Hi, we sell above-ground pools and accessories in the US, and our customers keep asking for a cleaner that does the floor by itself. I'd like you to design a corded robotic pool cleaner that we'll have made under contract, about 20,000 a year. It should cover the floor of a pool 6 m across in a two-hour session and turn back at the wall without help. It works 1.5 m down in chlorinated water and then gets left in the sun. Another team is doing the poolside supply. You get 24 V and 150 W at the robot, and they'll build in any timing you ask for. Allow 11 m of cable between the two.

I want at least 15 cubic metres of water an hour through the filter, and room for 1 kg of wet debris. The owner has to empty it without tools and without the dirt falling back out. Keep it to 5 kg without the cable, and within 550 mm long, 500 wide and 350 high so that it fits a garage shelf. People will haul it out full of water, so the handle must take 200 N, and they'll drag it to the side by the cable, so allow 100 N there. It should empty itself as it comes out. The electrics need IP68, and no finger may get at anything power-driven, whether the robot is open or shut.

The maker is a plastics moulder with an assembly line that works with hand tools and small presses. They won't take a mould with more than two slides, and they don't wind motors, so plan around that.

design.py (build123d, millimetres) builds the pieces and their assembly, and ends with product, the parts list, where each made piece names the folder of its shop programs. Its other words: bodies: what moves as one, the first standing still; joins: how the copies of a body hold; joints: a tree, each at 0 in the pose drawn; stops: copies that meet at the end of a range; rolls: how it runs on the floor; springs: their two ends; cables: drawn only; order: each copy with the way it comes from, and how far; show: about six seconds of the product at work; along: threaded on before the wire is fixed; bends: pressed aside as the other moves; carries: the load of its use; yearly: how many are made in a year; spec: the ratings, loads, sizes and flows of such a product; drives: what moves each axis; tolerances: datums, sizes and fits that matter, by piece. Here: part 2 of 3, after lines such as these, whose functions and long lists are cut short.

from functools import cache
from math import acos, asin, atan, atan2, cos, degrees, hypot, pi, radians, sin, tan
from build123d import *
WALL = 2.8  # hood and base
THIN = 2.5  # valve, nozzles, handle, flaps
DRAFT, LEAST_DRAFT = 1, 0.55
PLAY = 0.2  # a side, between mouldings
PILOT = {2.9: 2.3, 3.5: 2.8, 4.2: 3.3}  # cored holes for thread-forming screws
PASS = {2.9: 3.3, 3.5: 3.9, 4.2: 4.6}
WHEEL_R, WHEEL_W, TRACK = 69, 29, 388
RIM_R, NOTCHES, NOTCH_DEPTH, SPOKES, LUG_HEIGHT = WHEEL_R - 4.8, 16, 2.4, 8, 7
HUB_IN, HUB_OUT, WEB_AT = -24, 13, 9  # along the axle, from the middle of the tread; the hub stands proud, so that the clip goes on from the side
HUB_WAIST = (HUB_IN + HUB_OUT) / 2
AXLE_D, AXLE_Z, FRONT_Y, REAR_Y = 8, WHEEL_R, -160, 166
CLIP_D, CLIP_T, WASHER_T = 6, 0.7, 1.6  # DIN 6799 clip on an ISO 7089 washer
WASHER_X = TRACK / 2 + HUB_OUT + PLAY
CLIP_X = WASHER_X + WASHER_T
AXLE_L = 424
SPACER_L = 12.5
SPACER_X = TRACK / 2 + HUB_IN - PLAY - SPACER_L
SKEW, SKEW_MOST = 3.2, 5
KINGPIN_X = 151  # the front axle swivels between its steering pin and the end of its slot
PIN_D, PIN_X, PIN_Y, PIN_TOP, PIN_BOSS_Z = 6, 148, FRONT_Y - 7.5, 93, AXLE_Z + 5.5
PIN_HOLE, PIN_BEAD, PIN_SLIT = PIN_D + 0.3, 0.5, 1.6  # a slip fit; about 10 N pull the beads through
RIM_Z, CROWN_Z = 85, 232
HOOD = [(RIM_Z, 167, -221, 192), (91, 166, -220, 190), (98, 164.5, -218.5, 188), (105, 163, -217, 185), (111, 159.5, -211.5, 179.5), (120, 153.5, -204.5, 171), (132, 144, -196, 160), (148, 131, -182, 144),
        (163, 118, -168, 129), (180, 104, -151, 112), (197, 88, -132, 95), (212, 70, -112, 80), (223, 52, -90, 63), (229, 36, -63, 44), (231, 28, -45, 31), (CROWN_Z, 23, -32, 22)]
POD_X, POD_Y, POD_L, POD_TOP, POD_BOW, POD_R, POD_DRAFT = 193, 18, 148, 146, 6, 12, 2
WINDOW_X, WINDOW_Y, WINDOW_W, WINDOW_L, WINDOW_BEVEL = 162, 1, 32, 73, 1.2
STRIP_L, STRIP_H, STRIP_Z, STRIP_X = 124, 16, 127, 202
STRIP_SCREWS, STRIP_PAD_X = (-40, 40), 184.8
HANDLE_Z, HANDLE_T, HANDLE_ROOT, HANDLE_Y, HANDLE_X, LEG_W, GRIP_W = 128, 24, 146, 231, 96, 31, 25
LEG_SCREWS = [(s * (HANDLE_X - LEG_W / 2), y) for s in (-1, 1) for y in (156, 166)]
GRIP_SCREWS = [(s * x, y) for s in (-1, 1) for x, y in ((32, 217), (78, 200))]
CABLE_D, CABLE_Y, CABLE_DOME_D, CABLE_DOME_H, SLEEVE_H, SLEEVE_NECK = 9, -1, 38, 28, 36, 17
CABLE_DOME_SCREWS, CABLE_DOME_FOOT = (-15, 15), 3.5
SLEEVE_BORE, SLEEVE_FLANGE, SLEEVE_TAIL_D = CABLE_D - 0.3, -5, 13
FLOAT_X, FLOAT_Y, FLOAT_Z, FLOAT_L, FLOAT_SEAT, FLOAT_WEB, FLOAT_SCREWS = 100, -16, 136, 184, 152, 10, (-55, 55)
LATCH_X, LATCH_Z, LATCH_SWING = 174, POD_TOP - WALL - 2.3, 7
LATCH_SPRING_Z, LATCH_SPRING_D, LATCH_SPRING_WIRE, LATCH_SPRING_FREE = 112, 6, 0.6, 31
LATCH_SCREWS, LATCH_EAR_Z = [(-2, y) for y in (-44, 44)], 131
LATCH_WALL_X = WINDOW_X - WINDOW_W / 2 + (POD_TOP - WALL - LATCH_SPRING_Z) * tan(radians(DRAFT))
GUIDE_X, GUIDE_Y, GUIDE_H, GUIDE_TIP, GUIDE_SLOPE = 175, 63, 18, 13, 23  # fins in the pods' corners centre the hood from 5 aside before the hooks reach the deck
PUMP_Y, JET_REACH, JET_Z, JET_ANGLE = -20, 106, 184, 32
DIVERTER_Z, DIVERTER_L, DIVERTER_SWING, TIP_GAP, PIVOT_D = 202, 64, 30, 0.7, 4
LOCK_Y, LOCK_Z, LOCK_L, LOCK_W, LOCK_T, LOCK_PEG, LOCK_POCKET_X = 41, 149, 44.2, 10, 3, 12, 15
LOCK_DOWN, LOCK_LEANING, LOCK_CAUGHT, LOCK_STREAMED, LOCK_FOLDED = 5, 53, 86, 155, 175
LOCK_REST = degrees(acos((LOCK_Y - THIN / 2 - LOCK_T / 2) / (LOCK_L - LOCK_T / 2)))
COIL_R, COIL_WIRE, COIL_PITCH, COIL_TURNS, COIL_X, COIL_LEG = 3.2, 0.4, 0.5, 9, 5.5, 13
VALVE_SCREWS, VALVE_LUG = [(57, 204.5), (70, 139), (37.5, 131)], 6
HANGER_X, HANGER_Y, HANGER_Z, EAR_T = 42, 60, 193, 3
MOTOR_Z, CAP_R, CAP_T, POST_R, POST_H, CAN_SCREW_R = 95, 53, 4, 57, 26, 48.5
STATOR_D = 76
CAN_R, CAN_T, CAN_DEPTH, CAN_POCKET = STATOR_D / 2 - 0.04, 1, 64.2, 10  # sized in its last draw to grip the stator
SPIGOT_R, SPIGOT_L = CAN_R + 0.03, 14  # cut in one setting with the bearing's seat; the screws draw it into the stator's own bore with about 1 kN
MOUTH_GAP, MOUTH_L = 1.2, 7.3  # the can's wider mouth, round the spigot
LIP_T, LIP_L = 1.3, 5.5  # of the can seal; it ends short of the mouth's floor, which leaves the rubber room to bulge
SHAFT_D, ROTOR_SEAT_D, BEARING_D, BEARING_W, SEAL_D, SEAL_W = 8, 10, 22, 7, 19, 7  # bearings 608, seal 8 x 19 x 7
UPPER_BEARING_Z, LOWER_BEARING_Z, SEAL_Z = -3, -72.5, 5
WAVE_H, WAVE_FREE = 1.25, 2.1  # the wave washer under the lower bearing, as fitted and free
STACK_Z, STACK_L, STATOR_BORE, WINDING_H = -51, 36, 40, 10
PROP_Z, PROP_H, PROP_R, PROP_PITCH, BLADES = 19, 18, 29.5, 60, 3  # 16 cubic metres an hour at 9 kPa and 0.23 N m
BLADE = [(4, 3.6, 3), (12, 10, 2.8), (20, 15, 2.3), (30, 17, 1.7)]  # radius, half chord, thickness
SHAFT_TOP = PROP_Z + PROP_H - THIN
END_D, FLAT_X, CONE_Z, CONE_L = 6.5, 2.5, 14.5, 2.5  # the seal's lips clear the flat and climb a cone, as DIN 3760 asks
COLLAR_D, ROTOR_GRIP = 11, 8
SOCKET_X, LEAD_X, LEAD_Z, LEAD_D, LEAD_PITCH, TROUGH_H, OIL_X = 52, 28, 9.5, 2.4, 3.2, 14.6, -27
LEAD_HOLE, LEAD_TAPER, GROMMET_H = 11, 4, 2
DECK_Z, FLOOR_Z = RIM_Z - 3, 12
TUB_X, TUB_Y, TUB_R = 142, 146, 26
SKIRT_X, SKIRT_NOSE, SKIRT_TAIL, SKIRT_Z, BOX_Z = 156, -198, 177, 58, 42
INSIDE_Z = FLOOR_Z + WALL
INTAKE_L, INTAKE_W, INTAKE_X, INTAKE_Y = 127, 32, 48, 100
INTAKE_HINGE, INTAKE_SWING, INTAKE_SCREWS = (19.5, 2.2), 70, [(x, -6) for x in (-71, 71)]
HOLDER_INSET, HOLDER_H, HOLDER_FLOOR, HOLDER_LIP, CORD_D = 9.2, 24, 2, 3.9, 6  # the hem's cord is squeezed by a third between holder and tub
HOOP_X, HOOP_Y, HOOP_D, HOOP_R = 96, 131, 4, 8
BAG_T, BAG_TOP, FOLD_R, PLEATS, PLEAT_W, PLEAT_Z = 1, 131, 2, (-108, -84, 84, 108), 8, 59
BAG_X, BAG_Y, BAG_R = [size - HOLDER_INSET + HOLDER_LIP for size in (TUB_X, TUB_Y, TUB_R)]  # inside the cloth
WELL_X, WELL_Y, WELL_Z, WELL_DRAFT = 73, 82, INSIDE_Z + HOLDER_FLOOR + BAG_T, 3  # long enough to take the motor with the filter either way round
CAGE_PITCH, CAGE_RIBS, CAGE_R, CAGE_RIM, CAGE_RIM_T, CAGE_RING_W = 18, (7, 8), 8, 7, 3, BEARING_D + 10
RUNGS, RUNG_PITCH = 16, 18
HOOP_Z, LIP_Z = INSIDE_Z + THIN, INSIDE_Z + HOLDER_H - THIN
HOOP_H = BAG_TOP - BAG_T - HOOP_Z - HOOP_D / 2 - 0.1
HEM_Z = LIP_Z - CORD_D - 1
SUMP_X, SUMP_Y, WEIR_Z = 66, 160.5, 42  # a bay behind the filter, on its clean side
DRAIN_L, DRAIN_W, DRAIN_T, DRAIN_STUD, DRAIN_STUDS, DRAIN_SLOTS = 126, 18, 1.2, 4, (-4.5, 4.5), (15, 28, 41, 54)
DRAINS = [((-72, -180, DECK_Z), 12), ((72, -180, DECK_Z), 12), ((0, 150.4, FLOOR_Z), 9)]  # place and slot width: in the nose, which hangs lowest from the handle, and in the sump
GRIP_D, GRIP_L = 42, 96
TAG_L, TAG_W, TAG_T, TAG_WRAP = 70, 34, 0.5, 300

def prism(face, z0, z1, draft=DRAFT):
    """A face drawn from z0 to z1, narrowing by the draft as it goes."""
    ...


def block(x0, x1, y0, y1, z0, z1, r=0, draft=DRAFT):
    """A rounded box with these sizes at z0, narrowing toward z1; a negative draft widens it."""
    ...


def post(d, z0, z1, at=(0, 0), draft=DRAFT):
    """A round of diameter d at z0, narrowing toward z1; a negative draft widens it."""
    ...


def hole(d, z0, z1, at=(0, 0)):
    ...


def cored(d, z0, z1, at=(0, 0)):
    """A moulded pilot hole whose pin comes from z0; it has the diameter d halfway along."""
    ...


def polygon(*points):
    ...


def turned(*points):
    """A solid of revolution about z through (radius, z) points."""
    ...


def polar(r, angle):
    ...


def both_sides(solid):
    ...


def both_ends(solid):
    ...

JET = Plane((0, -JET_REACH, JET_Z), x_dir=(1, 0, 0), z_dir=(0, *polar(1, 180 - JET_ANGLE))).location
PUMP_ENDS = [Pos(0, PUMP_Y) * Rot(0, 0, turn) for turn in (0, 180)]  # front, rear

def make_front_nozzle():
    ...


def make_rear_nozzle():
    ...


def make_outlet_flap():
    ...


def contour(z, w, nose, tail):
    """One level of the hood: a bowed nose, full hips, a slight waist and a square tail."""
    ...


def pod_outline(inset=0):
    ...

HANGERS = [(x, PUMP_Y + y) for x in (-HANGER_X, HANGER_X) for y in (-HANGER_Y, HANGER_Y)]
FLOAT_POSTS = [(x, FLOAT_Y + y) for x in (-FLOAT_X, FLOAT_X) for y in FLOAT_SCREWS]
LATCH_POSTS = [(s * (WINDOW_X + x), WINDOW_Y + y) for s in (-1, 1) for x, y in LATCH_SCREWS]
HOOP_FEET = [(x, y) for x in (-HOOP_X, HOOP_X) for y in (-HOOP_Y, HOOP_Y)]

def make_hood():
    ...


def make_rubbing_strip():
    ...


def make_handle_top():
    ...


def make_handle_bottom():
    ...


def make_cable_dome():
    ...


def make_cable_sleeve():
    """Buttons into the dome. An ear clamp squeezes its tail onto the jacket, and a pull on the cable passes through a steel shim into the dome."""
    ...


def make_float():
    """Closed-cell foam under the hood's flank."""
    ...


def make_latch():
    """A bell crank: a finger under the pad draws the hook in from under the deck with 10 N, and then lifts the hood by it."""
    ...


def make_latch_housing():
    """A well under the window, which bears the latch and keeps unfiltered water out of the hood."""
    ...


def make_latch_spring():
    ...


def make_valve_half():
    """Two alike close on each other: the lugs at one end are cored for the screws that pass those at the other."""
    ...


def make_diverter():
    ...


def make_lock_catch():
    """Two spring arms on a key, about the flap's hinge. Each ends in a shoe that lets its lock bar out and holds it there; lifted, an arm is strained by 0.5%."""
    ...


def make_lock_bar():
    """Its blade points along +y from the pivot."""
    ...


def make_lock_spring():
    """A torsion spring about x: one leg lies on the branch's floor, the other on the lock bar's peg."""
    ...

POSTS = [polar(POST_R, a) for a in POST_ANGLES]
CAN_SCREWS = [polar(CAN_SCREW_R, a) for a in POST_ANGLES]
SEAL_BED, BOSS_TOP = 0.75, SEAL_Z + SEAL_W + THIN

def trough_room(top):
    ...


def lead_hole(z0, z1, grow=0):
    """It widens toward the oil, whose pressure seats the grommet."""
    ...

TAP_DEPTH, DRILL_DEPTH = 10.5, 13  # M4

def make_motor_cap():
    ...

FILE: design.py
def can_body(grow=0, flange=CAP_R, lid=0):
    """The can's inside, or grown by the sheet its outside; each with a lid of that height on the flange."""
    pocket = -CAN_DEPTH - CAN_POCKET - grow
    seat = BEARING_D / 2 + 0.03 + grow  # room for the retaining compound
    mouth, step = SPIGOT_R + MOUTH_GAP + grow, -MOUTH_L - grow * tan(radians(15))
    corners = [((seat, pocket), 1.6 + grow), ((seat, -CAN_DEPTH - grow), 2.4 - grow), ((CAN_R + grow, -CAN_DEPTH - grow), 4 + grow),
               ((CAN_R + grow, step - 2), 3 - grow), ((mouth, step), 2 + grow), ((mouth, -grow), 3 - grow)]
    with BuildPart() as body:
        with BuildSketch(Plane.XZ) as section:
            Polygon((0, pocket), *[p for p, _ in corners], (flange, -grow), (flange, lid), (0, lid), align=None)
            for p, r in corners:
                fillet(section.vertices().sort_by_distance(p)[0], r)
        revolve()
    return body.part


def make_motor_can():
    # 54 ml of oil cover the winding and leave 17 ml of air; 50 K warmer the inside stands at 0.3 bar. The oil is left out
    with BuildPart() as part:
        add(can_body(CAN_T))
        add(can_body(flange=CAP_R + 1, lid=1), mode=Mode.SUBTRACT)
        add([hole(4.5, -2, 1, at) for at in CAN_SCREWS], mode=Mode.SUBTRACT)
    return part.part


def make_can_seal():
    """A stepped ring, drawn unsqueezed: a lip with a 6 degree taper, a web and an outer bead."""
    face, root = -0.25, SPIGOT_R + LIP_T + (LIP_L - 0.25) * tan(radians(6))
    with BuildPart() as part:
        add(turned((SPIGOT_R, -LIP_L), (SPIGOT_R + LIP_T, -LIP_L), (root, face), (44.2, face), (44.2, SEAL_BED + 1), (42.3, SEAL_BED + 1), (42.3, SEAL_BED), (SPIGOT_R, SEAL_BED)))
    return part.part


def make_lead_grommet():
    """Shuts the cap's hole round the three leads, and is the floor that the epoxy is poured on. Drawn unsqueezed."""
    with BuildPart() as part:
        add([lead_hole(0, GROMMET_H, 0.25), post(LEAD_HOLE + 1.8, 0, -GROMMET_H)])
        add([hole(LEAD_D - 0.1, -GROMMET_H, GROMMET_H, (0, k * LEAD_PITCH)) for k in (-1, 0, 1)], mode=Mode.SUBTRACT)
    return part.part


JOURNAL_D = SHAFT_D + 0.006  # k5 for the bearings
ROTOR_GUIDE_D, ROTOR_FIT_D = ROTOR_SEAT_D - 0.01, ROTOR_SEAT_D + 0.032  # s6 in the rotor's H7: it slides on, and 6 kN at most press it home over its last 8 against the collar
CHROME_T = 0.025
SEAL_TRACK_D = SHAFT_D - 0.05 - 2 * CHROME_T  # as ground; plated it is h11 to DIN 3760, and the upper bearing passes over it
SHOULDERS = (LOWER_BEARING_Z + BEARING_W, STACK_Z + STACK_L, UPPER_BEARING_Z)
SHAFT_TAP, SHAFT_DRILL = 11, 13  # M3


def make_shaft():
    """Hard chrome, polished, lies under the seal's lips."""
    r, guide, fit, collar, track, end = [d / 2 for d in (JOURNAL_D, ROTOR_GUIDE_D, ROTOR_FIT_D, COLLAR_D, SEAL_TRACK_D, END_D)]
    low, stop, high = SHOULDERS
    with BuildPart() as part:
        add(turned((0, LOWER_BEARING_Z), (r - 0.4, LOWER_BEARING_Z), (r, LOWER_BEARING_Z + 0.4), (r, low), (guide - 0.3, low), (guide, low + 0.3), (guide, stop - ROTOR_GRIP), (fit, stop - ROTOR_GRIP),
                   (fit, stop), (collar, stop), (collar, high - 0.3), (collar - 0.3, high), (r, high), (r, high + BEARING_W), (track, high + BEARING_W),
                   (track, CONE_Z), (end, CONE_Z + CONE_L), (end, SHAFT_TOP - 0.4), (end - 0.4, SHAFT_TOP),
                   (1.5, SHAFT_TOP), (1.5, SHAFT_TOP - SHAFT_TAP), (1.25, SHAFT_TOP - SHAFT_TAP), (1.25, SHAFT_TOP - SHAFT_DRILL), (0, SHAFT_TOP - SHAFT_DRILL - 0.45)))
        add(block(FLAT_X, 10, -10, 10, PROP_Z - 0.5, SHAFT_TOP, draft=0), mode=Mode.SUBTRACT)
    return part.part


def blade_section(r, chord, thickness):
    """An aerofoil on the propeller's pitch, its thickest place a third behind the leading edge. That edge lies low, so turning anticlockwise it lifts the water."""
    rise = PROP_PITCH * atan(chord / r) / (2 * pi)
    at = lambda k, lift: (r, k * chord, PROP_H / 2 - k * rise + lift)
    faces = [Edge.make_spline([at(-1, s * 0.45), at(0.3, s * thickness / 2 - 0.4), at(1, s * 0.55)], parameters=[0, 0.65, 1]) for s in (1, -1)]
    return Wire([faces[0], Edge.make_line(faces[0] @ 1, faces[1] @ 1), faces[1], Edge.make_line(faces[1] @ 0, faces[0] @ 0)])


def make_propeller():
    with BuildSketch() as seat:
        Circle(END_D / 2 + 0.02)
        split(bisect_by=Plane.YZ.offset(FLAT_X + 0.02), keep=Keep.BOTTOM)
    with BuildPart() as part:
        with PolarLocations(0, BLADES):
            add(Solid.make_loft([blade_section(*row) for row in BLADE]) & hole(2 * PROP_R, 0, PROP_H))
        add([post(END_D + 6, PROP_H / 2, z, draft=LEAST_DRAFT) for z in (0, PROP_H)])
        fillet(part.edges().sort_by(Axis.Z)[-1], 1)
        add(prism(seat.face(), PROP_H - THIN, 0, -LEAST_DRAFT), mode=Mode.SUBTRACT)
        add(hole(3.4, 0, PROP_H), mode=Mode.SUBTRACT)
    return part.part


def make_potting():
    bend = 3 * LEAD_D
    with BuildPart() as part:
        add([trough_room(TROUGH_H - 0.5), Pos(LEAD_X, 0) * lead_hole(GROMMET_H, CAP_T)])
        add(hole(14, CAP_T, TROUGH_H, (SOCKET_X, 0)), mode=Mode.SUBTRACT)
        with BuildSketch(Plane.XZ):
            with BuildLine():
                FilletPolyline((LEAD_X, -1), (LEAD_X, LEAD_Z), (SOCKET_X, LEAD_Z), radius=bend)
            trace(line_width=LEAD_D + 0.2)
        extrude(amount=LEAD_PITCH + LEAD_D / 2 + 0.1, both=True, mode=Mode.SUBTRACT)
    return part.part


# ---------------------------------------------------------------- base and filter

def deck_outline(inset):
    _, w, nose, tail = HOOD[0]
    side = pod_outline(inset * 0.8)
    return (Face(contour(0, w - inset * 0.85, nose + inset, tail - inset)) + [side, -side.mirror(Plane.YZ)]).face()


def tub(wall=0):
    solid = block(wall - TUB_X, TUB_X - wall, wall - TUB_Y, TUB_Y - wall, RIM_Z, FLOOR_Z + wall, TUB_R - wall, 1.5)
    return solid.fillet(5 - wall, solid.edges().group_by(Axis.Z)[0])


def hanging_wall(outline, z):
    """A wall under the deck, with draft on both faces."""
    lean = (DECK_Z - z) * tan(radians(0.6))
    return prism(outline(0), DECK_Z, z, 0.6) - prism(outline(WALL - lean), z, DECK_Z, 0.6)


def skirt_outline(inset):
    with BuildSketch() as sketch:
        half = [(SKIRT_X - 0.8 - inset, SKIRT_NOSE + inset), (SKIRT_X - inset, FRONT_Y), (SKIRT_X - inset, SKIRT_TAIL - inset)]  # it falls away along the slot, to clear the spacers
        Polygon(*half, *[(-x, y) for x, y in half[::-1]], align=None)
        fillet(sketch.vertices().filter_by(lambda v: abs(v.Y - FRONT_Y) > 1), 4 - inset)
        with Locations((0, -176)):  # the lobe under the nose, which meets the pool's wall
            Circle(40 - inset)
    return sketch.face()


def pod_box_outline(inset):
    with BuildSketch() as sketch:
        with Locations((POD_X - 5 - inset, POD_Y)):
            RectangleRounded(POD_X - TUB_X + 10 - 2 * inset, POD_L - 8 - 2 * inset, 8 - inset, align=(Align.MAX, Align.CENTER))
    return sketch.face()


def axle_ways():
    """A slot for the steering axle and a hole for the fixed one, in the right skirt."""
    travel, d = (KINGPIN_X + SKIRT_X) * tan(radians(SKEW_MOST)), AXLE_D + 2 * PLAY
    with BuildSketch() as slot:
        with Locations((FRONT_Y - travel / 2 + 0.2, AXLE_Z)):
            SlotOverall(travel + d, d)
    return [Plane.YZ * prism(slot.face(), SKIRT_X - 7, 300, 0), Plane.YZ * hole(d, SKIRT_X - 5, 300, (REAR_Y, AXLE_Z))]


INTAKES = [Rot(0, 0, turn) * Pos(INTAKE_X, INTAKE_Y, INSIDE_Z + HOLDER_FLOOR) for turn in (180, 0)]  # front, rear


def intake_opening(grow, z0, z1):
    return block(-INTAKE_L / 2 - grow, INTAKE_L / 2 + grow, -INTAKE_W / 2 - grow, INTAKE_W / 2 + grow, z0, z1, 5 + grow, 0)


def sump(wall=0):
    """The bay behind the tub; with a wall, its room, which the weir parts from the filter's seat."""
    x, y = SUMP_X - wall, SUMP_Y - wall
    whole = block(-x, x, TUB_Y - 12, y, RIM_Z, FLOOR_Z + wall, 5 - wall, 1.5)
    return whole - block(-TUB_X, TUB_X, 0, TUB_Y - 1, FLOOR_Z, WEIR_Z, draft=1.5) if wall else whole


def hood_guides():
    """A pair of sloped fins in each corner of the right pod."""
    inset = WALL + 2 * PLAY
    room = prism(pod_outline(inset), RIM_Z, RIM_Z + GUIDE_H, POD_DRAFT)
    room += prism(Pos(0, 0, -RIM_Z - GUIDE_H) * room.faces().sort_by(Axis.Z)[-1], RIM_Z + GUIDE_H, RIM_Z + GUIDE_H + GUIDE_TIP, GUIDE_SLOPE)
    fins = [block(GUIDE_X - 1.2, x, GUIDE_Y - 1.2, y, RIM_Z, POD_TOP, draft=LEAST_DRAFT) for x, y in ((POD_X, GUIDE_Y + 1.2), (GUIDE_X + 1.2, POD_L / 2))]
    return [Pos(0, POD_Y) * side & room for fin in fins for side in both_ends(fin)]


@cache
def make_base():
    with BuildPart() as part:
        add(prism(deck_outline(1), DECK_Z, RIM_Z, 0))
        add(prism(deck_outline(4.5) - deck_outline(6.8), RIM_Z, RIM_Z + 3, 0))  # lip that locates the hood
        add(hanging_wall(skirt_outline, SKIRT_Z))
        add(both_sides(hanging_wall(pod_box_outline, BOX_Z)))
        add([tub(), sump()])
        add([tub(WALL), sump(WALL)], mode=Mode.SUBTRACT)
        add([side for fin in hood_guides() for side in both_sides(fin)])
        add(both_sides(post(PIN_D + 5, RIM_Z, PIN_TOP, (PIN_X, PIN_Y))) + both_sides(post(PIN_D + 4.4, DECK_Z, PIN_BOSS_Z, (PIN_X, PIN_Y))))
        add(both_sides(post(PIN_HOLE, PIN_BOSS_Z, PIN_TOP, (PIN_X, PIN_Y), -LEAST_DRAFT)) + both_sides(post(PIN_HOLE, PIN_TOP - 1.2, PIN_TOP, (PIN_X, PIN_Y), -30)), mode=Mode.SUBTRACT)
        add([side for way in axle_ways() for side in both_sides(way)], mode=Mode.SUBTRACT)
        add(both_sides(block(LATCH_X - 12, LATCH_X + THIN / 2 + PLAY, WINDOW_Y - 12, WINDOW_Y + 12, DECK_Z, RIM_Z, 1, 0)), mode=Mode.SUBTRACT)  # the latches' catches
        for place in INTAKES:
            add([place * intake_opening(0.5, 0, -10), *[place * hole(9, 0, -10, at) for at in INTAKE_SCREWS]], mode=Mode.SUBTRACT)
        for at, width in DRAINS:
            with Locations(at):
                add([side for x in DRAIN_SLOTS for side in both_sides(block(x - 5.5, x + 5.5, -width / 2, width / 2, 0, RIM_Z - DECK_Z, 1.5, 0))], mode=Mode.SUBTRACT)
                add([hole(DRAIN_STUD, 0, RIM_Z - DECK_Z, (x, 0)) for x in DRAIN_STUDS], mode=Mode.SUBTRACT)
    return part.part


def make_drain_flap():
    """Buttoned under its slots. The pump's suction holds both wings shut; out of the pool the water inside bends them open."""
    r = DRAIN_STUD / 2
    with BuildPart() as part:
        add(block(-DRAIN_L / 2, DRAIN_L / 2, -DRAIN_W / 2, DRAIN_W / 2, 0, -DRAIN_T, 4))
        with Locations([(x, 0) for x in DRAIN_STUDS]):
            add(turned((0, 0), (r, 0), (r, WALL), (r + 0.6, WALL + 0.2), (r + 0.6, WALL + 0.7), (r - 0.8, WALL + 3.5), (0, WALL + 3.5)))
    return part.part


def make_intake_frame():
    half, (hinge_y, hinge_z), height = INTAKE_L / 2 + 3, INTAKE_HINGE, 10
    stop = hinge_y + (THIN - hinge_z - (height - 2 - hinge_z) * cos(radians(INTAKE_SWING))) / sin(radians(INTAKE_SWING))
    with BuildPart() as part:
        add(block(-half - 2.2, half + 2.2, -21.8, hinge_y + 5, 0, height, 3))
        add(block(-half - 7, half + 7, hinge_y - 4.4, hinge_y + 4.4, 0, 6.4, 2))
        add([post(7.4, 0, 12, at) for at in INTAKE_SCREWS])
        add(block(-half, half, -19.6, hinge_y + 2.8, 0, height - 2, 1), mode=Mode.SUBTRACT)
        add(block(0.15 - half, half - 0.15, -19.45, stop, height - 2, height, 1, 0), mode=Mode.SUBTRACT)
        add(block(-half - 4.8, half + 4.8, hinge_y - 2.25, hinge_y + 2.25, 0, 2 * hinge_z), mode=Mode.SUBTRACT)
        add([cored(PILOT[3.5], 0, 12, at) for at in INTAKE_SCREWS], mode=Mode.SUBTRACT)
    return part.part


def make_intake_flap():
    half = INTAKE_L / 2 + 2.5
    with BuildPart() as part:
        add(block(-half, half, -18.8, INTAKE_HINGE[0], 0, THIN, 1, 0))
        add(Plane.YZ * hole(PIVOT_D, -half - 5, half + 5, INTAKE_HINGE))
    return part.part


def holder_block(grow, z0, z1, draft):
    x, y, r = [size - HOLDER_INSET + grow for size in (TUB_X, TUB_Y, TUB_R)]
    return block(-x, x, -y, y, z0, z1, r, draft)


def make_bag_holder():
    """A tray that carries the intakes and lifts out with the bag, so the dirt stays shut in. Its lip traps the hem's cord against the tub's wall; the hoops stand in blind sockets."""
    with BuildPart() as part:
        add([holder_block(0, HOLDER_H, 0, 0.6), holder_block(HOLDER_LIP, HOLDER_H, HOLDER_H - THIN, DRAFT)])
        add(holder_block(-THIN, HOLDER_H, HOLDER_FLOOR, 0.6), mode=Mode.SUBTRACT)
        with Locations(HOOP_FEET):
            add(post(HOOP_D + 5, 0, HOLDER_H - 4))
            add(post(HOOP_D + PLAY, THIN, HOLDER_H, draft=-LEAST_DRAFT), mode=Mode.SUBTRACT)
        with Locations([Pos(0, 0, -INSIDE_Z) * place for place in INTAKES]):
            add([intake_opening(0, 0, -HOLDER_FLOOR), *[hole(PASS[3.5], 0, -HOLDER_FLOOR, at) for at in INTAKE_SCREWS]], mode=Mode.SUBTRACT)
    return part.part


def make_hoop():
    with BuildPart() as part:
        with BuildLine() as way:
            FilletPolyline((0, -HOOP_Y, 0), (0, -HOOP_Y, HOOP_H), (0, HOOP_Y, HOOP_H), (0, HOOP_Y, 0), radius=HOOP_R)
        with BuildSketch():
            with Locations((0, -HOOP_Y)):
                Circle(HOOP_D / 2)
        sweep(path=way.wire())
    return part.part


# The bag is sewn from three flat panels of needle felt, with 0.4 square metres of cloth. They are drawn edge to edge, without the overlock seams

def bag_plan(grow):
    """All that lies within the bag's wall, or grown by the cloth, within its clean face."""
    return block(-BAG_X - grow, BAG_X + grow, -BAG_Y - grow, BAG_Y + grow, HEM_Z, BAG_TOP, BAG_R + grow, 0)


def under_pleats(grow):
    """All that lies under the bag's top panel, or grown by the cloth, under its clean face."""
    top, w = BAG_TOP - BAG_T + grow, PLEAT_W / 2 + BAG_T - grow
    with BuildPart() as body:
        with BuildSketch(Plane.XZ) as section:
            Rectangle(2 * TUB_X, top, align=(Align.CENTER, Align.MIN))
            with Locations([(x, PLEAT_Z + PLEAT_W / 2 + top / 2) for x in PLEATS]):
                SlotCenterToCenter(top, 2 * w, rotation=90, mode=Mode.SUBTRACT)
            fillet(section.vertices().group_by(Axis.Y)[-1].sort_by(Axis.X)[1:-1], FOLD_R + grow)
        extrude(amount=TUB_Y, both=True)
    return body.part


def make_filter_bag():
    """The top panel, folded into four deep pleats, with an opening for the well."""
    with BuildPart() as part:
        add(under_pleats(BAG_T))
        add(under_pleats(0), mode=Mode.SUBTRACT)
        add(bag_plan(BAG_T), mode=Mode.INTERSECT)
        add(block(-WELL_X, WELL_X, -WELL_Y, WELL_Y, BAG_TOP - BAG_T, BAG_TOP, FOLD_R, 0), mode=Mode.SUBTRACT)
    return part.part


def make_bag_wall():
    """One band round the holder's lip; its upper edge follows the pleats, which stay open at both ends."""
    with BuildPart() as part:
        add(bag_plan(BAG_T))
        add(bag_plan(0), mode=Mode.SUBTRACT)
        add(under_pleats(0), mode=Mode.INTERSECT)
    return part.part


def well_floor(half):
    """Half of the flat between two folds of the well's cloth."""
    return half - (BAG_TOP - WELL_Z) * tan(radians(WELL_DRAFT)) - FOLD_R * tan(radians(45 - WELL_DRAFT / 2))


def make_bag_well():
    """A cross of felt, folded up round the cage and stitched to its solid corners."""
    lean, top = tan(radians(WELL_DRAFT)), BAG_TOP - BAG_T
    with BuildPart() as part:
        for along, across, half, other in ((Plane.XZ, Plane.YZ, WELL_X, WELL_Y), (Plane.YZ, Plane.XZ, WELL_Y, WELL_X)):
            with BuildSketch(along) as channel:
                for grow, mode in ((BAG_T, Mode.ADD), (0, Mode.SUBTRACT)):
                    height = top - WELL_Z + grow
                    with Locations((0, top)):
                        wall = Trapezoid(2 * (half - BAG_T * lean + grow / cos(radians(WELL_DRAFT))), height, 90 - WELL_DRAFT, rotation=180, align=(Align.CENTER, Align.MIN), mode=Mode.PRIVATE)
                    add(wall.face().fillet_2d(FOLD_R + grow, wall.vertices().group_by(Axis.Y)[0]), mode=mode)
            edge = [(well_floor(other), WELL_Z - BAG_T), (well_floor(other), WELL_Z + FOLD_R), (other - FOLD_R, top)]
            add(Solid.extrude(Pos(along.z_dir * -WELL_Y) * channel.sketch.face(), along.z_dir * 2 * WELL_Y) & across * prism(polygon(*edge, *[(-u, z) for u, z in edge[::-1]]), -TUB_X, TUB_X, 0))
    return part.part


def cage_outside():
    solid = block(-WELL_X, WELL_X, -WELL_Y, WELL_Y, BAG_TOP, WELL_Z, CAGE_R, WELL_DRAFT)
    return solid.fillet(FOLD_R, solid.edges().group_by(Axis.Z)[0])


def make_well_cage():
    """Lines the well on its clean side, so that the suction can't draw the felt onto the pump. Its rim is stitched to the top panel; the ring on its floor bears on the motor's can."""
    top, floor, (nx, ny) = BAG_TOP + CAGE_RIM_T, WELL_Z + 3, CAGE_RIBS
    xs, ys = [[CAGE_PITCH * (k - (n - 1) / 2) for k in range(n)] for n in (nx, ny)]
    outside = cage_outside() + block(-WELL_X, WELL_X, -WELL_Y, WELL_Y, BAG_TOP, top, CAGE_R, 0)
    inset = lambda d, z, r, draft: block(d - WELL_X, WELL_X - d, d - WELL_Y, WELL_Y - d, top, z, r, draft)
    with BuildSketch() as ring_way:
        SlotCenterToCenter(2 * -PUMP_Y, CAGE_RING_W, rotation=90)
    with BuildPart() as part:
        add([block(x - 0.8, x + 0.8, -TUB_Y, TUB_Y, top, WELL_Z, draft=-LEAST_DRAFT) for x in xs] + [block(-TUB_X, TUB_X, y - 0.8, y + 0.8, top, WELL_Z, draft=-LEAST_DRAFT) for y in ys])
        add(inset(3.5, floor, 10.5, WELL_DRAFT + 1.5), mode=Mode.SUBTRACT)
        corners = [side for corner in both_ends(block(xs[-1], TUB_X, ys[-1], TUB_Y, WELL_Z, top, draft=0)) for side in both_sides(corner)]
        add([corner - inset(1.8, WELL_Z + 2, CAGE_R - 1.8, WELL_DRAFT) for corner in corners])
        add(outside, mode=Mode.INTERSECT)
        add(block(-WELL_X - CAGE_RIM, WELL_X + CAGE_RIM, -WELL_Y - CAGE_RIM, WELL_Y + CAGE_RIM, BAG_TOP, top, CAGE_RIM) - outside)
        bearing = MOTOR_Z - CAN_DEPTH - CAN_T - 0.5
        add(prism(ring_way.face(), WELL_Z, bearing))
        add(prism(Face(ring_way.wire().offset_2d(-THIN)), WELL_Z, bearing, -DRAFT), mode=Mode.SUBTRACT)
    return part.part


def make_pleat_spacer():
    """A ladder that is stitched into a pleat and holds its walls apart; the water rises between the rungs, past the thin rails."""
    height, half = BAG_TOP - PLEAT_Z - 1, RUNG_PITCH * (RUNGS - 1) / 2
    with BuildSketch(Plane.XZ) as side:
        SlotOverall(height, PLEAT_W, rotation=90, align=(Align.MIN, Align.CENTER))
    rung = Solid.extrude(Pos(0, -2) * side.sketch.face(), (0, 4, 0)) & Part() + both_sides(Plane.YZ * block(-0.8, 0.8, -1, height + 1, 0, PLEAT_W))
    with BuildPart() as part:
        with GridLocations(0, RUNG_PITCH, 1, RUNGS):
            add(rung)
        add([block(-0.8, 0.8, -half, half, z, z + 4, draft=0) for z in (2, height - 12)])
    return part.part


def make_bag_cord():
    """Elastic piping, sewn inside the hem. Drawn as it lies, squeezed between holder and cloth."""
    way = holder_block(HOLDER_LIP / 2, 0, 1, 0).faces().sort_by(Axis.Z)[0].outer_wire()
    with BuildPart() as part:
        add(Solid.sweep(Face(Wire.make_ellipse(HOLDER_LIP / 2 + 0.2, CORD_D / 2, Plane((0, way.bounding_box().max.Y, 0), x_dir=(0, 1, 0), z_dir=(1, 0, 0)))), way))
    return part.part


# ---------------------------------------------------------------- wheels and axles

def make_wheel():
    """About z, its outer side up."""
    half, lean, bore = WHEEL_W / 2, tan(radians(DRAFT)), AXLE_D / 2 + PLAY + 0.06
    edge, lug = WHEEL_R - half * 2 * lean, half + LUG_HEIGHT
    with BuildPart() as part:
        add(turned((WHEEL_R, 0), (edge, half - 2), (edge - 0.5, half - 0.6), (edge - 1.8, half), (RIM_R + 0.2, half), (RIM_R - 0.1, WEB_AT + 3), (8.6, WEB_AT + 3), (7.6, HUB_OUT), (bore + 0.4, HUB_OUT), (bore, HUB_OUT - 0.4),
                   (bore - 0.13, HUB_WAIST), (bore, HUB_IN + 0.6), (bore + 0.6, HUB_IN), (7, HUB_IN), (7.4, WEB_AT), (RIM_R - 0.1, WEB_AT), (RIM_R + 0.3, -half), (edge - 1.8, -half), (edge - 0.5, 0.6 - half), (edge, 2 - half)))
        with BuildSketch(Plane.YZ) as bump:
            Polygon((-10, half - 2.5), (10, half - 2.5), (0, lug + 2.5), align=None)
            fillet(bump.vertices().sort_by(Axis.Y)[-1], 5)
        band = turned((RIM_R + 0.3, half - 3), (edge - 0.05, half - 3), (edge - 0.5, lug + 1), (RIM_R + 0.6, lug + 1))
        rib = Plane.XZ * prism(polygon((6, HUB_IN + 1), (11, HUB_IN + 1), (RIM_R + 1, 2 - half), (RIM_R + 1, WEB_AT + 1), (6, WEB_AT + 1)), -3, 3, 0)
        with PolarLocations(0, SPOKES):
            add(Solid.extrude(bump.sketch.face(), (WHEEL_R + 1, 0, 0)) & band)
            add(rib & block(0, WHEEL_R, -1.4, 1.4, WEB_AT + 1, HUB_IN, draft=0.7))
        floor = WHEEL_R - NOTCH_DEPTH
        notch = Plane.YZ * prism(polygon((-4.2, 3), (4.2, 3), (7.5, half + 0.5), (7.6, lug), (-7.6, lug), (-7.5, half + 0.5)), floor - 3, WHEEL_R + 1, 0) - turned((0, 0), (floor, 0), (floor - 0.35, lug), (0, lug))
        with PolarLocations(0, NOTCHES, 180 / NOTCHES):
            add([notch, notch.mirror(Plane.XY)], mode=Mode.SUBTRACT)
    return part.part


def make_axle():
    r, end = AXLE_D / 2, AXLE_L / 2
    half = [(0, end), (r - 0.6, end), (r, end - 0.6), (r, CLIP_X + CLIP_T + 0.05), (CLIP_D / 2, CLIP_X + CLIP_T + 0.05), (CLIP_D / 2, CLIP_X), (r, CLIP_X)]
    with BuildPart() as part:
        add(turned(*half, *[(x, -z) for x, z in half[::-1]]))
    return part.part


def make_spacer():
    bore = AXLE_D / 2 + 0.1
    with BuildPart() as part:
        add(turned((bore + 0.1, 0.5), (bore + 0.6, 0), (6.2, 0), (6.6, SPACER_L - 2), (8, SPACER_L - 2), (8, SPACER_L), (bore + 0.5, SPACER_L), (bore, SPACER_L - 0.5), (bore, SPACER_L - 2)))
    return part.part


def make_steering_pin():
    """Drops into either hole of the deck; a bead on each leg clicks under the boss. The closed hood stands over its grip."""
    r, tip, under, bead = PIN_D / 2, AXLE_Z - 5 - PIN_TOP, PIN_BOSS_Z - PIN_TOP - 0.1, PIN_HOLE / 2 + PIN_BEAD
    with BuildPart() as part:
        add(turned((0, tip), (r - 0.8, tip), (r, tip + 1.5), (r, 0), (6, 0), (6, THIN), (0, THIN)))
        add(turned((0, under + 0.15), (r, under + 0.15), (bead, under - 0.35), (bead, under - 0.6), (r, under - 1.8), (0, under - 1.8)) & block(-1.3, 1.3, -5, 5, 0, tip, draft=0))
        with BuildSketch(Plane.YZ):
            with Locations((0, 1)):
                RectangleRounded(9, 16, 1, align=(Align.CENTER, Align.MIN))
        extrude(amount=THIN / 2, both=True)
        with BuildSketch(Plane.YZ):
            SlotOverall(-2 * tip, PIN_SLIT, rotation=90, align=(Align.MAX, Align.CENTER))
        extrude(amount=PIN_D, both=True, mode=Mode.SUBTRACT)
    return part.part


# ---------------------------------------------------------------- on the cable

def make_cable_grip():
    r, half = GRIP_D / 2, GRIP_L / 2
    with BuildPart() as part:
        add(turned((CABLE_D / 2, -half), (11, -half), (13, 6 - half), (r - 1, 8 - half), (r, 0), (r - 1, half - 8), (13, half - 6), (11, half), (CABLE_D / 2, half)))
        fillet(part.edges().filter_by(GeomType.CIRCLE).filter_by(lambda e: abs(e.radius - r + 1) < 0.01), 4)
    return part.part


def make_tag():
    """A warning flag, rolled round the cable, which runs along x."""
    r = CABLE_D / 2
    with BuildPart() as part:
        with BuildSketch(Plane.YZ):
            with BuildLine():
                inner, outer = [CenterArc((0, 0), radius, 270, -TAG_WRAP) for radius in (r, r + TAG_T)]
                Polyline(inner @ 0, (TAG_W, -r), (TAG_W, -r - TAG_T), outer @ 0)
                Line(inner @ 1, outer @ 1)
            make_face()
        extrude(amount=TAG_L / 2, both=True)
    return part.part


# ---------------------------------------------------------------- bought parts

def pan_screw(d, length, head, height, tip):
    with BuildPart() as part:
        add(turned((0, -length), (tip[0] / 2, -length), (d / 2, tip[1] - length), (d / 2, 0), (head / 2, 0), (head / 2, 0.5 * height), (0.32 * head, height), (0, height)))
        with Locations((0, 0, height)):
            for turn in (0, 90):
                Box(0.5 * head, 0.12 * head, height, rotation=(0, 0, turn), mode=Mode.SUBTRACT)
    return part.part


def tapping_screw(d, length):
    return pan_screw(d, length, 1.9 * d, 0.83 * d, (0.2 * d, 0.8 * d))


def machine_screw(d, length):
    return pan_screw(d, length, *{3: (5.6, 2.4), 4: (8, 3.1)}[d], (0.77 * d, 0.12 * d))


def ring(bore, outside, height):
    with BuildPart() as part:
        add(hole(outside, 0, height))
        add(hole(bore, 0, height), mode=Mode.SUBTRACT)
    return part.part


def make_clip():
    with BuildPart() as part:
        add(ring(CLIP_D, 2 * CLIP_D, CLIP_T))
        add(block(0, CLIP_D, -2.6, 2.6, 0, CLIP_T, draft=0), mode=Mode.SUBTRACT)
    return part.part


def make_stator():
    bore, r, heads = STATOR_BORE / 2, STATOR_D / 2, (22, 33)
    with BuildPart() as part:
        add(turned((bore, 0), (heads[0], 0), (heads[0], -WINDING_H), (heads[1], -WINDING_H), (heads[1], 0), (r - 0.5, 0), (r, 0.5), (r, STACK_L),
                   (heads[1], STACK_L), (heads[1], STACK_L + WINDING_H), (heads[0], STACK_L + WINDING_H), (heads[0], STACK_L), (bore, STACK_L)))
        fillet(part.edges().filter_by(GeomType.CIRCLE).filter_by(lambda e: abs(e.center().Z - STACK_L / 2) > STACK_L / 2 + 1), 3)
    return part.part


def make_rotor():
    bore, r = ROTOR_SEAT_D / 2, STATOR_BORE / 2 - 0.3
    with BuildPart() as part:
        add(turned((bore, 0), (11, 0), (11, -5), (r - 1, -5), (r, 0), (r, STACK_L), (r - 1, STACK_L + 5), (11, STACK_L + 5), (11, STACK_L), (bore, STACK_L)))
    return part.part


def make_shaft_seal():
    """Two sprung lips, back to back: the lower one faces the oil and the upper one the pool."""
    r, lip = SEAL_D / 2 + 0.1, SHAFT_D / 2 - 0.15  # rubber jacket and lips as sold, before they are squeezed
    half = [(lip, 1.6), (lip + 0.8, 0.6), (6, 0.6), (6, 2.9), (r - 1.5, 2.9), (r - 1.5, 0), (r - 0.3, 0), (r, 0.6)]
    with BuildPart() as part:
        add(turned((lip + 1, SEAL_W / 2), *half, *[(x, SEAL_W - z) for x, z in half[::-1]]))
    return part.part


def make_ear_clamp():
    r = SLEEVE_TAIL_D / 2 - 0.25
    with BuildPart() as part:
        add([hole(2 * r + 1.2, 0, 7), block(r - 1, r + 3.4, -2, 2, 0, 7, 1, 0)])
        add([hole(2 * r, 0, 7), block(r + 0.8, r + 2.8, -1.4, 1.4, 0, 7, 0.4, 0)], mode=Mode.SUBTRACT)
    return part.part


def make_socket():
    with BuildPart() as part:
        add(hole(14, 0, 22))
        add(hole(10, 12, 22) - block(4, 6, -1, 1, 12, 22, draft=0), mode=Mode.SUBTRACT)
    return part.part


def make_motor_plug():
    with BuildPart() as part:
        add(turned((0, -10), (5, -10), (5, 0), (8, 0), (8, 16), (6, 28), (0, 28)))
        add(block(4, 6, -1, 1, -10, 0, draft=0), mode=Mode.SUBTRACT)
    return part.part


def make_supply_plug():
    with BuildPart() as part:
        add(turned((0, 0), (6, 0), (8, 18), (11, 22), (11, 38), (13, 38), (13, 52), (9, 52), (9, 44), (0, 44)))
        add([hole(2.4, 44, 51, polar(4.5, a)) for a in (90, 210, 330)])
    return part.part


# ---------------------------------------------------------------- places

UP, TO_RIGHT, TO_LEFT = Rot(180, 0, 0), Rot(0, -90, 0), Rot(0, 90, 0)  # the way a screw points
MOTOR = Pos(0, PUMP_Y, MOTOR_Z)
JETS = [end * JET for end in PUMP_ENDS]
LOCKS = [end * Pos(0, -LOCK_Y, LOCK_Z) for end in PUMP_ENDS]
AXLES = [Pos(-KINGPIN_X, FRONT_Y, AXLE_Z) * Rot(0, 0, -SKEW) * Pos(KINGPIN_X, 0, 0), Pos(0, REAR_Y, AXLE_Z)]

AXLE_ENDS = [axle * Rot(0, 90 * side, 0) for axle in AXLES for side in (-1, 1)]  # z outward: front left, front right, rear left, rear right
SIDES = [Pos(0, WINDOW_Y) * Rot(0, 0, turn) for turn in (180, 0)]  # left, right
STRIPS = [Pos(0, POD_Y, STRIP_Z) * Rot(0, 0, turn) for turn in (180, 0)]
FLOATS = [Pos(0, FLOAT_Y, FLOAT_Z) * Rot(0, 0, turn) * Pos(FLOAT_X, 0, 0) for turn in (180, 0)]
SLEEVE = Pos(0, CABLE_Y, CROWN_Z + CABLE_DOME_H)
PLUG_Z = MOTOR_Z + CAP_T + 22

GRIP_RUN = ((148, 182, 186), (100, 202, 186), (52, 222, 186))
ORANGE_RUN = ((178, 182, 153), (141, 193, 153), (104, 204, 153))
YELLOW_RUN = ((196, 229, 152), (160, 249, 152), (124, 269, 152))
CABLE_END = (-70, 345, 14)
COILS = [
    (-8, 48, 440), (-22, 94, 392), (-31, 75, 332), (-40, 48, 300), (-32, 15, 280), (-8, -26, 274), (33, -57, 252), (77, -85, 226), (136, -93, 178), (194, -90, 142), (256, -63, 105),
    (301, 9, 85), (289, 88, 105), (235, 130, 150), *GRIP_RUN, (-25, 236, 174),
    (-90, 228, 170), (-127, 183, 174), (-131, 118, 185), (-110, 51, 197), (-69, -18, 219), (-19, -76, 243), (32, -103, 241), (86, -107, 200), (161, -85, 163), (240, -44, 120),
    (285, 11, 100), (282, 81, 112), (238, 148, 146), *ORANGE_RUN, (22, 250, 152), (-51, 255, 148),
    (-98, 226, 155), (-118, 178, 163), (-114, 121, 182), (-81, 53, 211), (-24, -19, 243), (42, -68, 238), (103, -68, 190), (171, -57, 159), (230, -22, 130),
    (252, 35, 115), (240, 95, 132), (195, 140, 152), (146, 212, 132), (47, 256, 124), (-39, 263, 128),
    (-89, 242, 138), (-109, 184, 153), (-86, 88, 205), (-30, -12, 254), (51, -52, 233), (116, -41, 181), (185, -29, 159), (228, 10, 142), (228, 64, 142), (188, 108, 160),
    (159, 199, 118), (53, 268, 108), (-34, 273, 116),
    (-72, 228, 149), (-90, 150, 172), (-62, 30, 236), (3, -48, 251), (87, -87, 207), (164, -72, 168), (240, -34, 112), (271, 22, 85), (262, 100, 80), (238, 215, 75),
    (170, 290, 70), (64, 325, 70), (-81, 325, 90),
    (-165, 274, 120), (-208, 186, 149), (-215, 123, 155), (-187, 82, 160), (-129, 33, 176), (-56, -48, 229), (6, -98, 252), (76, -115, 210), (135, -112, 163), (206, -84, 124),
    (283, -60, 85), (345, -5, 70), (352, 60, 85), (295, 140, 125), *YELLOW_RUN, (65, 312, 115), (15, 342, 45), CABLE_END,
]


def along(run):
    """The middle of a straight run of cable, with x along it."""
    return Plane(run[1], x_dir=Vector(run[1]) - Vector(run[0]), z_dir=(0, 0, 1)).location


def cable_way():
    """Points and headings from the motor's plug, round the valve, up through the sleeve and along the coils."""
    foot, top = Vector(SOCKET_X, PUMP_Y, 0), Vector(0, CABLE_Y, 0)
    across, r, z, up = (top - foot).normalized(), (top - foot).length / 2, CROWN_Z - 13.5, Vector(0, 0, 1)
    way = [(foot + up * (PLUG_Z + 28), up)]
    way += [(foot + across * (r - polar(r, a)[0]) + up * (z - r + polar(r, a)[1]), across * polar(1, a)[1] + up * polar(1, a)[0]) for a in (0, 30, 60, 90)]
    way += [(top - across * (r - polar(r, a)[0]) + up * (z + r - polar(r, a)[1]), across * polar(1, a)[1] + up * polar(1, a)[0]) for a in (60, 30, 0)]
    way += [(top + up * height, up) for height in (CROWN_Z + CABLE_DOME_H + SLEEVE_H + 5, 385)]
    straight = {p: Vector(run[1]) - Vector(run[0]) for run in (GRIP_RUN, ORANGE_RUN, YELLOW_RUN) for p in run} | {CABLE_END: Vector(-1, 0, 0)}
    points = [way[-1][0], *map(Vector, COILS), Vector(CABLE_END) - Vector(1, 0, 0)]
    way += [(b, straight.get(p, (b - a).normalized() + (c - b).normalized())) for p, a, b, c in zip(COILS, points, points[1:], points[2:])]
    return [["frame", [round(v, 2) for v in p], [round(v, 4) for v in d.normalized()]] for p, d in way]


def lead_way(y):
    """A lead from the socket through the epoxy bed to the winding."""
    r, z = 3.1 * LEAD_D, MOTOR_Z + LEAD_Z
    bend = [([LEAD_X + r - polar(r, a)[1], y, z - r + polar(r, a)[0]], [-polar(1, a)[0], 0, -polar(1, a)[1]]) for a in (0, 45, 90)]
    return [["frame", p, d] for p, d in [([SOCKET_X - 6.5, y, z], [-1, 0, 0]), *bend, ([LEAD_X, y, MOTOR_Z + STACK_Z + STACK_L + WINDING_H], [0, 0, -1])]]


if __name__ == "__main__":
    wheel, axle, spacer, clip, axle_washer = make_wheel(), make_axle(), make_spacer(), make_clip(), ring(8.4, 16, WASHER_T)
    latch, latch_housing, latch_spring, strip, foam = make_latch(), make_latch_housing(), make_latch_spring(), make_rubbing_strip(), make_float()
    lock_bar, lock_spring, outlet_flap, intake_flap, intake_frame, hoop = make_lock_bar(), make_lock_spring(), make_outlet_flap(), make_intake_flap(), make_intake_frame(), make_hoop()
    outer_ring, inner_ring, float_washer = ring(13.1, BEARING_D, BEARING_W), ring(SHAFT_D, 12.5, BEARING_W), ring(4.3, 12, 1)
    small_screw, short_screw, valve_screw, long_screw, big_screw = [tapping_screw(*size) for size in ((2.9, 13), (3.5, 13), (3.5, 16), (3.5, 22), (4.2, 16))]
    motor_screw, tag, drain_flap, pleat_spacer = machine_screw(4, 10), make_tag(), make_drain_flap(), make_pleat_spacer()
    assembly = Compound(children=[
        Pos() * make_base(),  # Base-1
        Pos() * make_hood(),  # Hood-1
        JETS[0] * make_front_nozzle(),  # Front nozzle-1
        JETS[1] * make_rear_nozzle(),  # Rear nozzle-1
        *[jet * outlet_flap for jet in JETS],  # Outlet flap
        Pos(0, 0, HANDLE_Z) * make_handle_top(),  # Handle top-1
        Pos(0, 0, HANDLE_Z) * Rot(0, 180, 0) * make_handle_bottom(),  # Handle bottom-1
        *[Pos(*at, HANDLE_Z - 4) * UP * short_screw for at in GRIP_SCREWS],  # Grip screw
        *[Pos(*at, HANDLE_Z - HANDLE_T / 2 - WALL) * UP * long_screw for at in LEG_SCREWS],  # Handle screw
        *[side * Pos(STRIP_X, 0, 0) * strip for side in STRIPS],  # Rubbing strip
        *[side * Pos(STRIP_PAD_X, y, 0) * TO_RIGHT * small_screw for side in STRIPS for y in STRIP_SCREWS],  # Strip screw
        *[side * Pos(LATCH_X, 0, LATCH_Z) * latch for side in SIDES],  # Latch
        *[side * Pos(WINDOW_X, 0, 0) * latch_housing for side in SIDES],  # Latch housing
        *[side * Pos(LATCH_WALL_X, 0, LATCH_SPRING_Z) * Rot(0, 90, 0) * latch_spring for side in SIDES],  # Latch spring
        *[Pos(*at, LATCH_EAR_Z - EAR_T) * UP * short_screw for at in LATCH_POSTS],  # Latch screw
        Pos(0, CABLE_Y, CROWN_Z) * make_cable_dome(),  # Cable dome-1
        SLEEVE * make_cable_sleeve(),  # Cable sleeve-1
        SLEEVE * Pos(0, 0, SLEEVE_FLANGE - 1) * ring(SLEEVE_TAIL_D, 19, 1),  # Sleeve shim-1
        SLEEVE * Pos(0, 0, SLEEVE_FLANGE - 8) * make_ear_clamp(),  # Ear clamp-1
        *[Pos(0, CABLE_Y + y, CROWN_Z + CABLE_DOME_FOOT) * small_screw for y in CABLE_DOME_SCREWS],  # Dome screw
        *[place * foam for place in FLOATS],  # Float
        *[Pos(*at, FLOAT_SEAT - 1) * float_washer for at in FLOAT_POSTS],  # Float washer
        *[Pos(*at, FLOAT_SEAT - 1) * UP * big_screw for at in FLOAT_POSTS],  # Float screw
        *[end * make_valve_half() for end in PUMP_ENDS],  # Valve half
        *[end * Pos(VALVE_LUG, -y, z) * TO_LEFT * valve_screw for end in PUMP_ENDS for y, z in VALVE_SCREWS],  # Valve screw
        *[Pos(*at, HANGER_Z - EAR_T) * UP * big_screw for at in HANGERS],  # Hanger screw
        Pos(0, PUMP_Y, DIVERTER_Z) * make_diverter(),  # Diverter-1
        Pos(0, PUMP_Y, DIVERTER_Z) * make_lock_catch(),  # Lock catch-1
        *[lock * Rot(LOCK_REST, 0, 0) * lock_bar for lock in LOCKS],  # Lock bar
        *[lock * Pos(COIL_X, 0, 0) * lock_spring for lock in LOCKS],  # Lock spring
        MOTOR * make_motor_cap(),  # Motor cap-1
        MOTOR * make_motor_can(),  # Motor can-1
        MOTOR * make_can_seal(),  # Can seal-1
        MOTOR * make_shaft(),  # Shaft-1
        MOTOR * Pos(0, 0, STACK_Z) * make_stator(),  # Stator-1
        MOTOR * Pos(0, 0, STACK_Z) * make_rotor(),  # Rotor-1
        *[MOTOR * Pos(0, 0, z) * outer_ring for z in (UPPER_BEARING_Z, LOWER_BEARING_Z)],  # Bearing outer ring
        *[MOTOR * Pos(0, 0, z) * inner_ring for z in (UPPER_BEARING_Z, LOWER_BEARING_Z)],  # Bearing inner ring
        MOTOR * Pos(0, 0, LOWER_BEARING_Z - WAVE_H) * ring(17, 21, WAVE_H),  # Wave washer-1
        MOTOR * Pos(0, 0, SEAL_Z) * make_shaft_seal(),  # Shaft seal-1
        *[MOTOR * Pos(*at, -CAN_T) * UP * motor_screw for at in CAN_SCREWS],  # Can screw
        *[MOTOR * Pos(*at, POST_H + EAR_T) * motor_screw for at in POSTS],  # Post screw
        MOTOR * Pos(OIL_X, 0, CAP_T) * ring(4.3, 9, 0.8),  # Oil washer-1
        MOTOR * Pos(OIL_X, 0, CAP_T + 0.8) * machine_screw(4, 5),  # Oil screw-1
        MOTOR * Pos(LEAD_X, 0) * make_lead_grommet(),  # Lead grommet-1
        MOTOR * make_potting(),  # Potting-1
        MOTOR * Pos(SOCKET_X, 0, CAP_T) * make_socket(),  # Motor socket-1
        Pos(SOCKET_X, PUMP_Y, PLUG_Z) * make_motor_plug(),  # Motor plug-1
        MOTOR * Pos(0, 0, PROP_Z) * make_propeller(),  # Propeller-1
        MOTOR * Pos(0, 0, PROP_Z + PROP_H) * ring(3.2, 7, 0.5),  # Propeller washer-1
        MOTOR * Pos(0, 0, PROP_Z + PROP_H + 0.5) * machine_screw(3, 10),  # Propeller screw-1
        *[place * intake_flap for place in INTAKES],  # Intake flap
        *[place * intake_frame for place in INTAKES],  # Intake frame
        *[place * Pos(*at, -HOLDER_FLOOR) * UP * short_screw for place in INTAKES for at in INTAKE_SCREWS],  # Intake screw
        Pos(0, 0, INSIDE_Z) * make_bag_holder(),  # Bag holder-1
        *[Pos(x, 0, HOOP_Z) * hoop for x in (-HOOP_X, HOOP_X)],  # Hoop
        Pos() * make_filter_bag(),  # Filter bag-1
        Pos() * make_bag_wall(),  # Bag wall-1
        Pos() * make_bag_well(),  # Bag well-1
        Pos() * make_well_cage(),  # Well cage-1
        *[Pos(x, 0, PLEAT_Z) * pleat_spacer for x in PLEATS],  # Pleat spacer
        Pos(0, 0, LIP_Z - CORD_D / 2) * make_bag_cord(),  # Bag cord-1
        *[Pos(*at) * drain_flap for at, _ in DRAINS],  # Drain flap
        *[place * Rot(0, 90, 0) * axle for place in AXLES],  # Axle
        *[end * Pos(0, 0, SPACER_X) * spacer for end in AXLE_ENDS],  # Spacer
        *[end * Pos(0, 0, TRACK / 2) * Rot(0, 0, turn) * wheel for end, turn in zip(AXLE_ENDS, (13, 22, 0, 0))],  # Wheel
        *[end * Pos(0, 0, WASHER_X) * axle_washer for end in AXLE_ENDS],  # Axle washer
        *[end * Pos(0, 0, CLIP_X) * clip for end in AXLE_ENDS],  # Clip
        Pos(-PIN_X, PIN_Y, PIN_TOP) * make_steering_pin(),  # Steering pin-1
        along(GRIP_RUN) * Rot(0, 90, 0) * make_cable_grip(),  # Cable grip-1
        along(ORANGE_RUN) * tag,  # Orange tag-1
        along(YELLOW_RUN) * Rot(-150, 0, 0) * tag,  # Yellow tag-1
        Pos(*CABLE_END) * Rot(0, -90, 0) * make_supply_plug(),  # Supply plug-1
    ])


def made(name, material, finish, **more):
    return {name: {"folder": name.lower().replace(" ", "_"), "material": material, "finish": finish, **more}}


def bought(name, *pieces, **more):
    return {piece: {"bought": name, **more} for piece in pieces}


def copies(piece, *numbers):
    return [f"{piece}-{n}" for n in numbers]


def put(*names, way=None, travel=40, **more):
    return {"put": list(names), **({"from": list(way), "travel": travel} if way else {}), **more}


def hinge(name, moves, at, axis, on="frame", **more):
    return {"name": name, "type": "hinge", "on": on, "moves": moves, "at": list(at), "axis": list(axis), **more}


def point(place, *at):
    return [round(v, 3) for v in (place * Pos(*at)).position]


def heading(place, *way):
    return [round(v, 5) for v in (place * Pos(*way)).position - place.position]


GREY, DARK, BLACK, WHITE, STEEL = "#b9c2c6 plastic", "#34363c plastic", "#1d1f24 plastic", "white plastic", "stainless steel"
ABOVE, BELOW, LEFT, RIGHT = (0, 0, 1), (0, 0, -1), (-1, 0, 0), (1, 0, 0)
ENDS, HANDS, CORNERS = ("front", "rear"), ("left", "right"), ("front left", "front right", "rear left", "rear right")
PROPPING, LEANING, CAUGHT, STREAMED, FOLD = [angle - LOCK_REST for angle in (LOCK_DOWN, LOCK_LEANING, LOCK_CAUGHT, LOCK_STREAMED, LOCK_FOLDED)]

product = {
    "name": "Jet-driven robotic pool cleaner",
    "yearly": 20000,
    "pieces": {
        **made("Base", "ABS", DARK),
        **made("Hood", "ASA", GREY),
        **made("Front nozzle", "ASA", BLACK),
        **made("Rear nozzle", "ASA", BLACK),
        **made("Outlet flap", "acetal (POM)", "#45484e plastic"),
        **made("Handle top", "ASA", DARK),
        **made("Handle bottom", "ASA", DARK),
        **made("Rubbing strip", "PP", DARK),
        **made("Latch", "acetal (POM)", BLACK),
        **made("Latch housing", "ABS", BLACK),
        **made("Latch spring", "stainless steel 316", STEEL),
        **made("Cable dome", "ASA", DARK),
        **made("Cable sleeve", "TPE", DARK),
        **made("Float", "foam", WHITE),
        **made("Valve half", "ABS", DARK),
        **made("Diverter", "acetal (POM)", WHITE),
        **made("Lock bar", "acetal (POM)", WHITE),
        **made("Lock catch", "acetal (POM)", WHITE, flexible=True),
        **made("Lock spring", "stainless spring steel 301", STEEL, flexible=True),
        **made("Motor cap", "aluminium A380", "black paint", threads=[
            *[{"male": False, "d": 4, "pitch": 0.7, "from": [*at, 0], "to": [*at, TAP_DEPTH]} for at in CAN_SCREWS],
            *[{"male": False, "d": 4, "pitch": 0.7, "from": [*at, POST_H], "to": [*at, POST_H - TAP_DEPTH]} for at in POSTS],
            {"male": False, "d": 4, "pitch": 0.7, "from": [OIL_X, 0, CAP_T], "to": [OIL_X, 0, 0]}]),
        **made("Motor can", "stainless steel 316", STEEL),
        **made("Can seal", "rubber NBR", "black rubber"),
        **made("Lead grommet", "rubber NBR", "black rubber"),
        **made("Shaft", "stainless steel 316", STEEL),
        **made("Propeller", "PBT-GF30", BLACK),
        **made("Intake flap", "acetal (POM)", WHITE),
        **made("Intake frame", "PP", DARK),
        **made("Bag holder", "PP", DARK),
        **made("Hoop", "stainless steel 316", STEEL),
        **made("Filter bag", "felt", "white felt"),
        **made("Bag wall", "felt", "white felt"),
        **made("Bag well", "felt", "white felt"),
        **made("Well cage", "ABS", DARK),
        **made("Pleat spacer", "PP", WHITE),
        **made("Drain flap", "TPE", BLACK),
        **made("Axle", "stainless steel 316", STEEL),
        **made("Spacer", "acetal (POM)", WHITE),
        **made("Wheel", "HDPE", "#3b3f48 plastic"),
        **made("Steering pin", "acetal (POM)", WHITE),
        **made("Cable grip", "foam", BLACK),
        **made("Orange tag", "PP", "#e8842c plastic", folder="tag", flexible=True),
        **made("Yellow tag", "PP", "#f0c02c plastic", folder="tag", flexible=True),
        **bought("moulded-on keyed 3-pin plug 24 V 15 A", "Supply plug", material="PVC", finish=BLACK, grams=25),
        **bought("frameless two-pole capacitor-run induction motor 24 V AC 150 W 3200 rpm, with thermal cut-out", "Stator", material="electrical steel M400-50A", finish="copper", grams=1080),
        **bought("frameless two-pole capacitor-run induction motor 24 V AC 150 W 3200 rpm, with thermal cut-out", "Rotor", material="electrical steel M400-50A", finish="steel", grams=320),
        **bought("BEARING 608", "Bearing outer ring", "Bearing inner ring"),
        **bought(f"wave spring washer 17 x 21 for a 608 bearing, {WAVE_FREE} mm free, 20 N/mm", "Wave washer", material="spring steel", finish="blackened steel", grams=0.4, flexible=True),
        **bought("twin-lip shaft seal DC 8 x 19 x 7 NBR, opposed lips with stainless springs, 1 bar", "Shaft seal", material="rubber NBR", finish="black rubber", grams=3),
        **bought("epoxy potting compound", "Potting", material="resin", finish=BLACK, grams=6),
        **bought("sealed keyed 3-pole connector IP68 24 V 15 A", "Motor socket", "Motor plug", material="PBT-GF30", finish=BLACK, grams=9),
        **bought("elastic loop of 6 mm EPDM sponge cord", "Bag cord", material="foam", finish="black rubber", grams=14),
        **bought("stepless ear clamp 13.3, band 7 x 0.6", "Ear clamp", finish=STEEL, material="stainless steel 316", grams=1.7),
        **bought("shim ring DIN 988 13 x 19 x 1", "Sleeve shim", finish=STEEL, material="stainless steel 316", grams=1.2),
        **bought("TAPPING 2.9x13", "Strip screw", "Dome screw", finish=STEEL, material="stainless steel 316"),
        **bought("TAPPING 3.5x13", "Grip screw", "Latch screw", "Intake screw", finish=STEEL, material="stainless steel 316"),
        **bought("TAPPING 3.5x16", "Valve screw", finish=STEEL, material="stainless steel 316"),
        **bought("TAPPING 3.5x22", "Handle screw", finish=STEEL, material="stainless steel 316"),
        **bought("TAPPING 4.2x16", "Float screw", "Hanger screw", finish=STEEL, material="stainless steel 316"),
        # Can, post and propeller screws carry a locking patch, which these names leave out
        **bought("ISO7045 M4x10", "Can screw", "Post screw", finish=STEEL, material="stainless steel 316"),
        **bought("ISO7045 M4x5", "Oil screw", finish=STEEL, material="stainless steel 316"),
        **bought("ISO7045 M3x10", "Propeller screw", finish=STEEL, material="stainless steel 316"),
        **bought("ISO7089 M3", "Propeller washer", finish=STEEL, material="stainless steel 316"),
        **bought("ISO7089 M8", "Axle washer", finish=STEEL, material="stainless steel 316"),
        **bought("DIN6799 6", "Clip", finish=STEEL, material="stainless steel 316"),
        **bought("NYLON M4", "Oil washer"),
        **bought("large washer DIN 9021 4.3 x 12 x 1", "Float washer", finish=STEEL, material="stainless steel 316", grams=0.8),
    },
    "bodies": {
        "frame": ["Base-1"],  # with the latched hood, the lift-out filter and the rear axle, which lies loose in its holes
        "rotor": ["Shaft-1", "Rotor-1", *copies("Bearing inner ring", 1, 2), "Propeller-1", "Propeller washer-1", "Propeller screw-1"],
        "diverter flap": ["Diverter-1"],
        "front axle": ["Axle-1", *copies("Spacer", 1, 2), *copies("Axle washer", 1, 2), *copies("Clip", 1, 2)],
        **{f"{end} lock bar": [f"Lock bar-{n}"] for n, end in enumerate(ENDS, 1)},
        **{f"{end} outlet flap": [f"Outlet flap-{n}"] for n, end in enumerate(ENDS, 1)},
        **{f"{end} intake flap": [f"Intake flap-{n}"] for n, end in enumerate(ENDS, 1)},
        **{f"{hand} latch lever": [f"Latch-{n}"] for n, hand in enumerate(HANDS, 1)},
        **{f"{corner} wheel": [f"Wheel-{n}"] for n, corner in enumerate(CORNERS, 1)},
    },
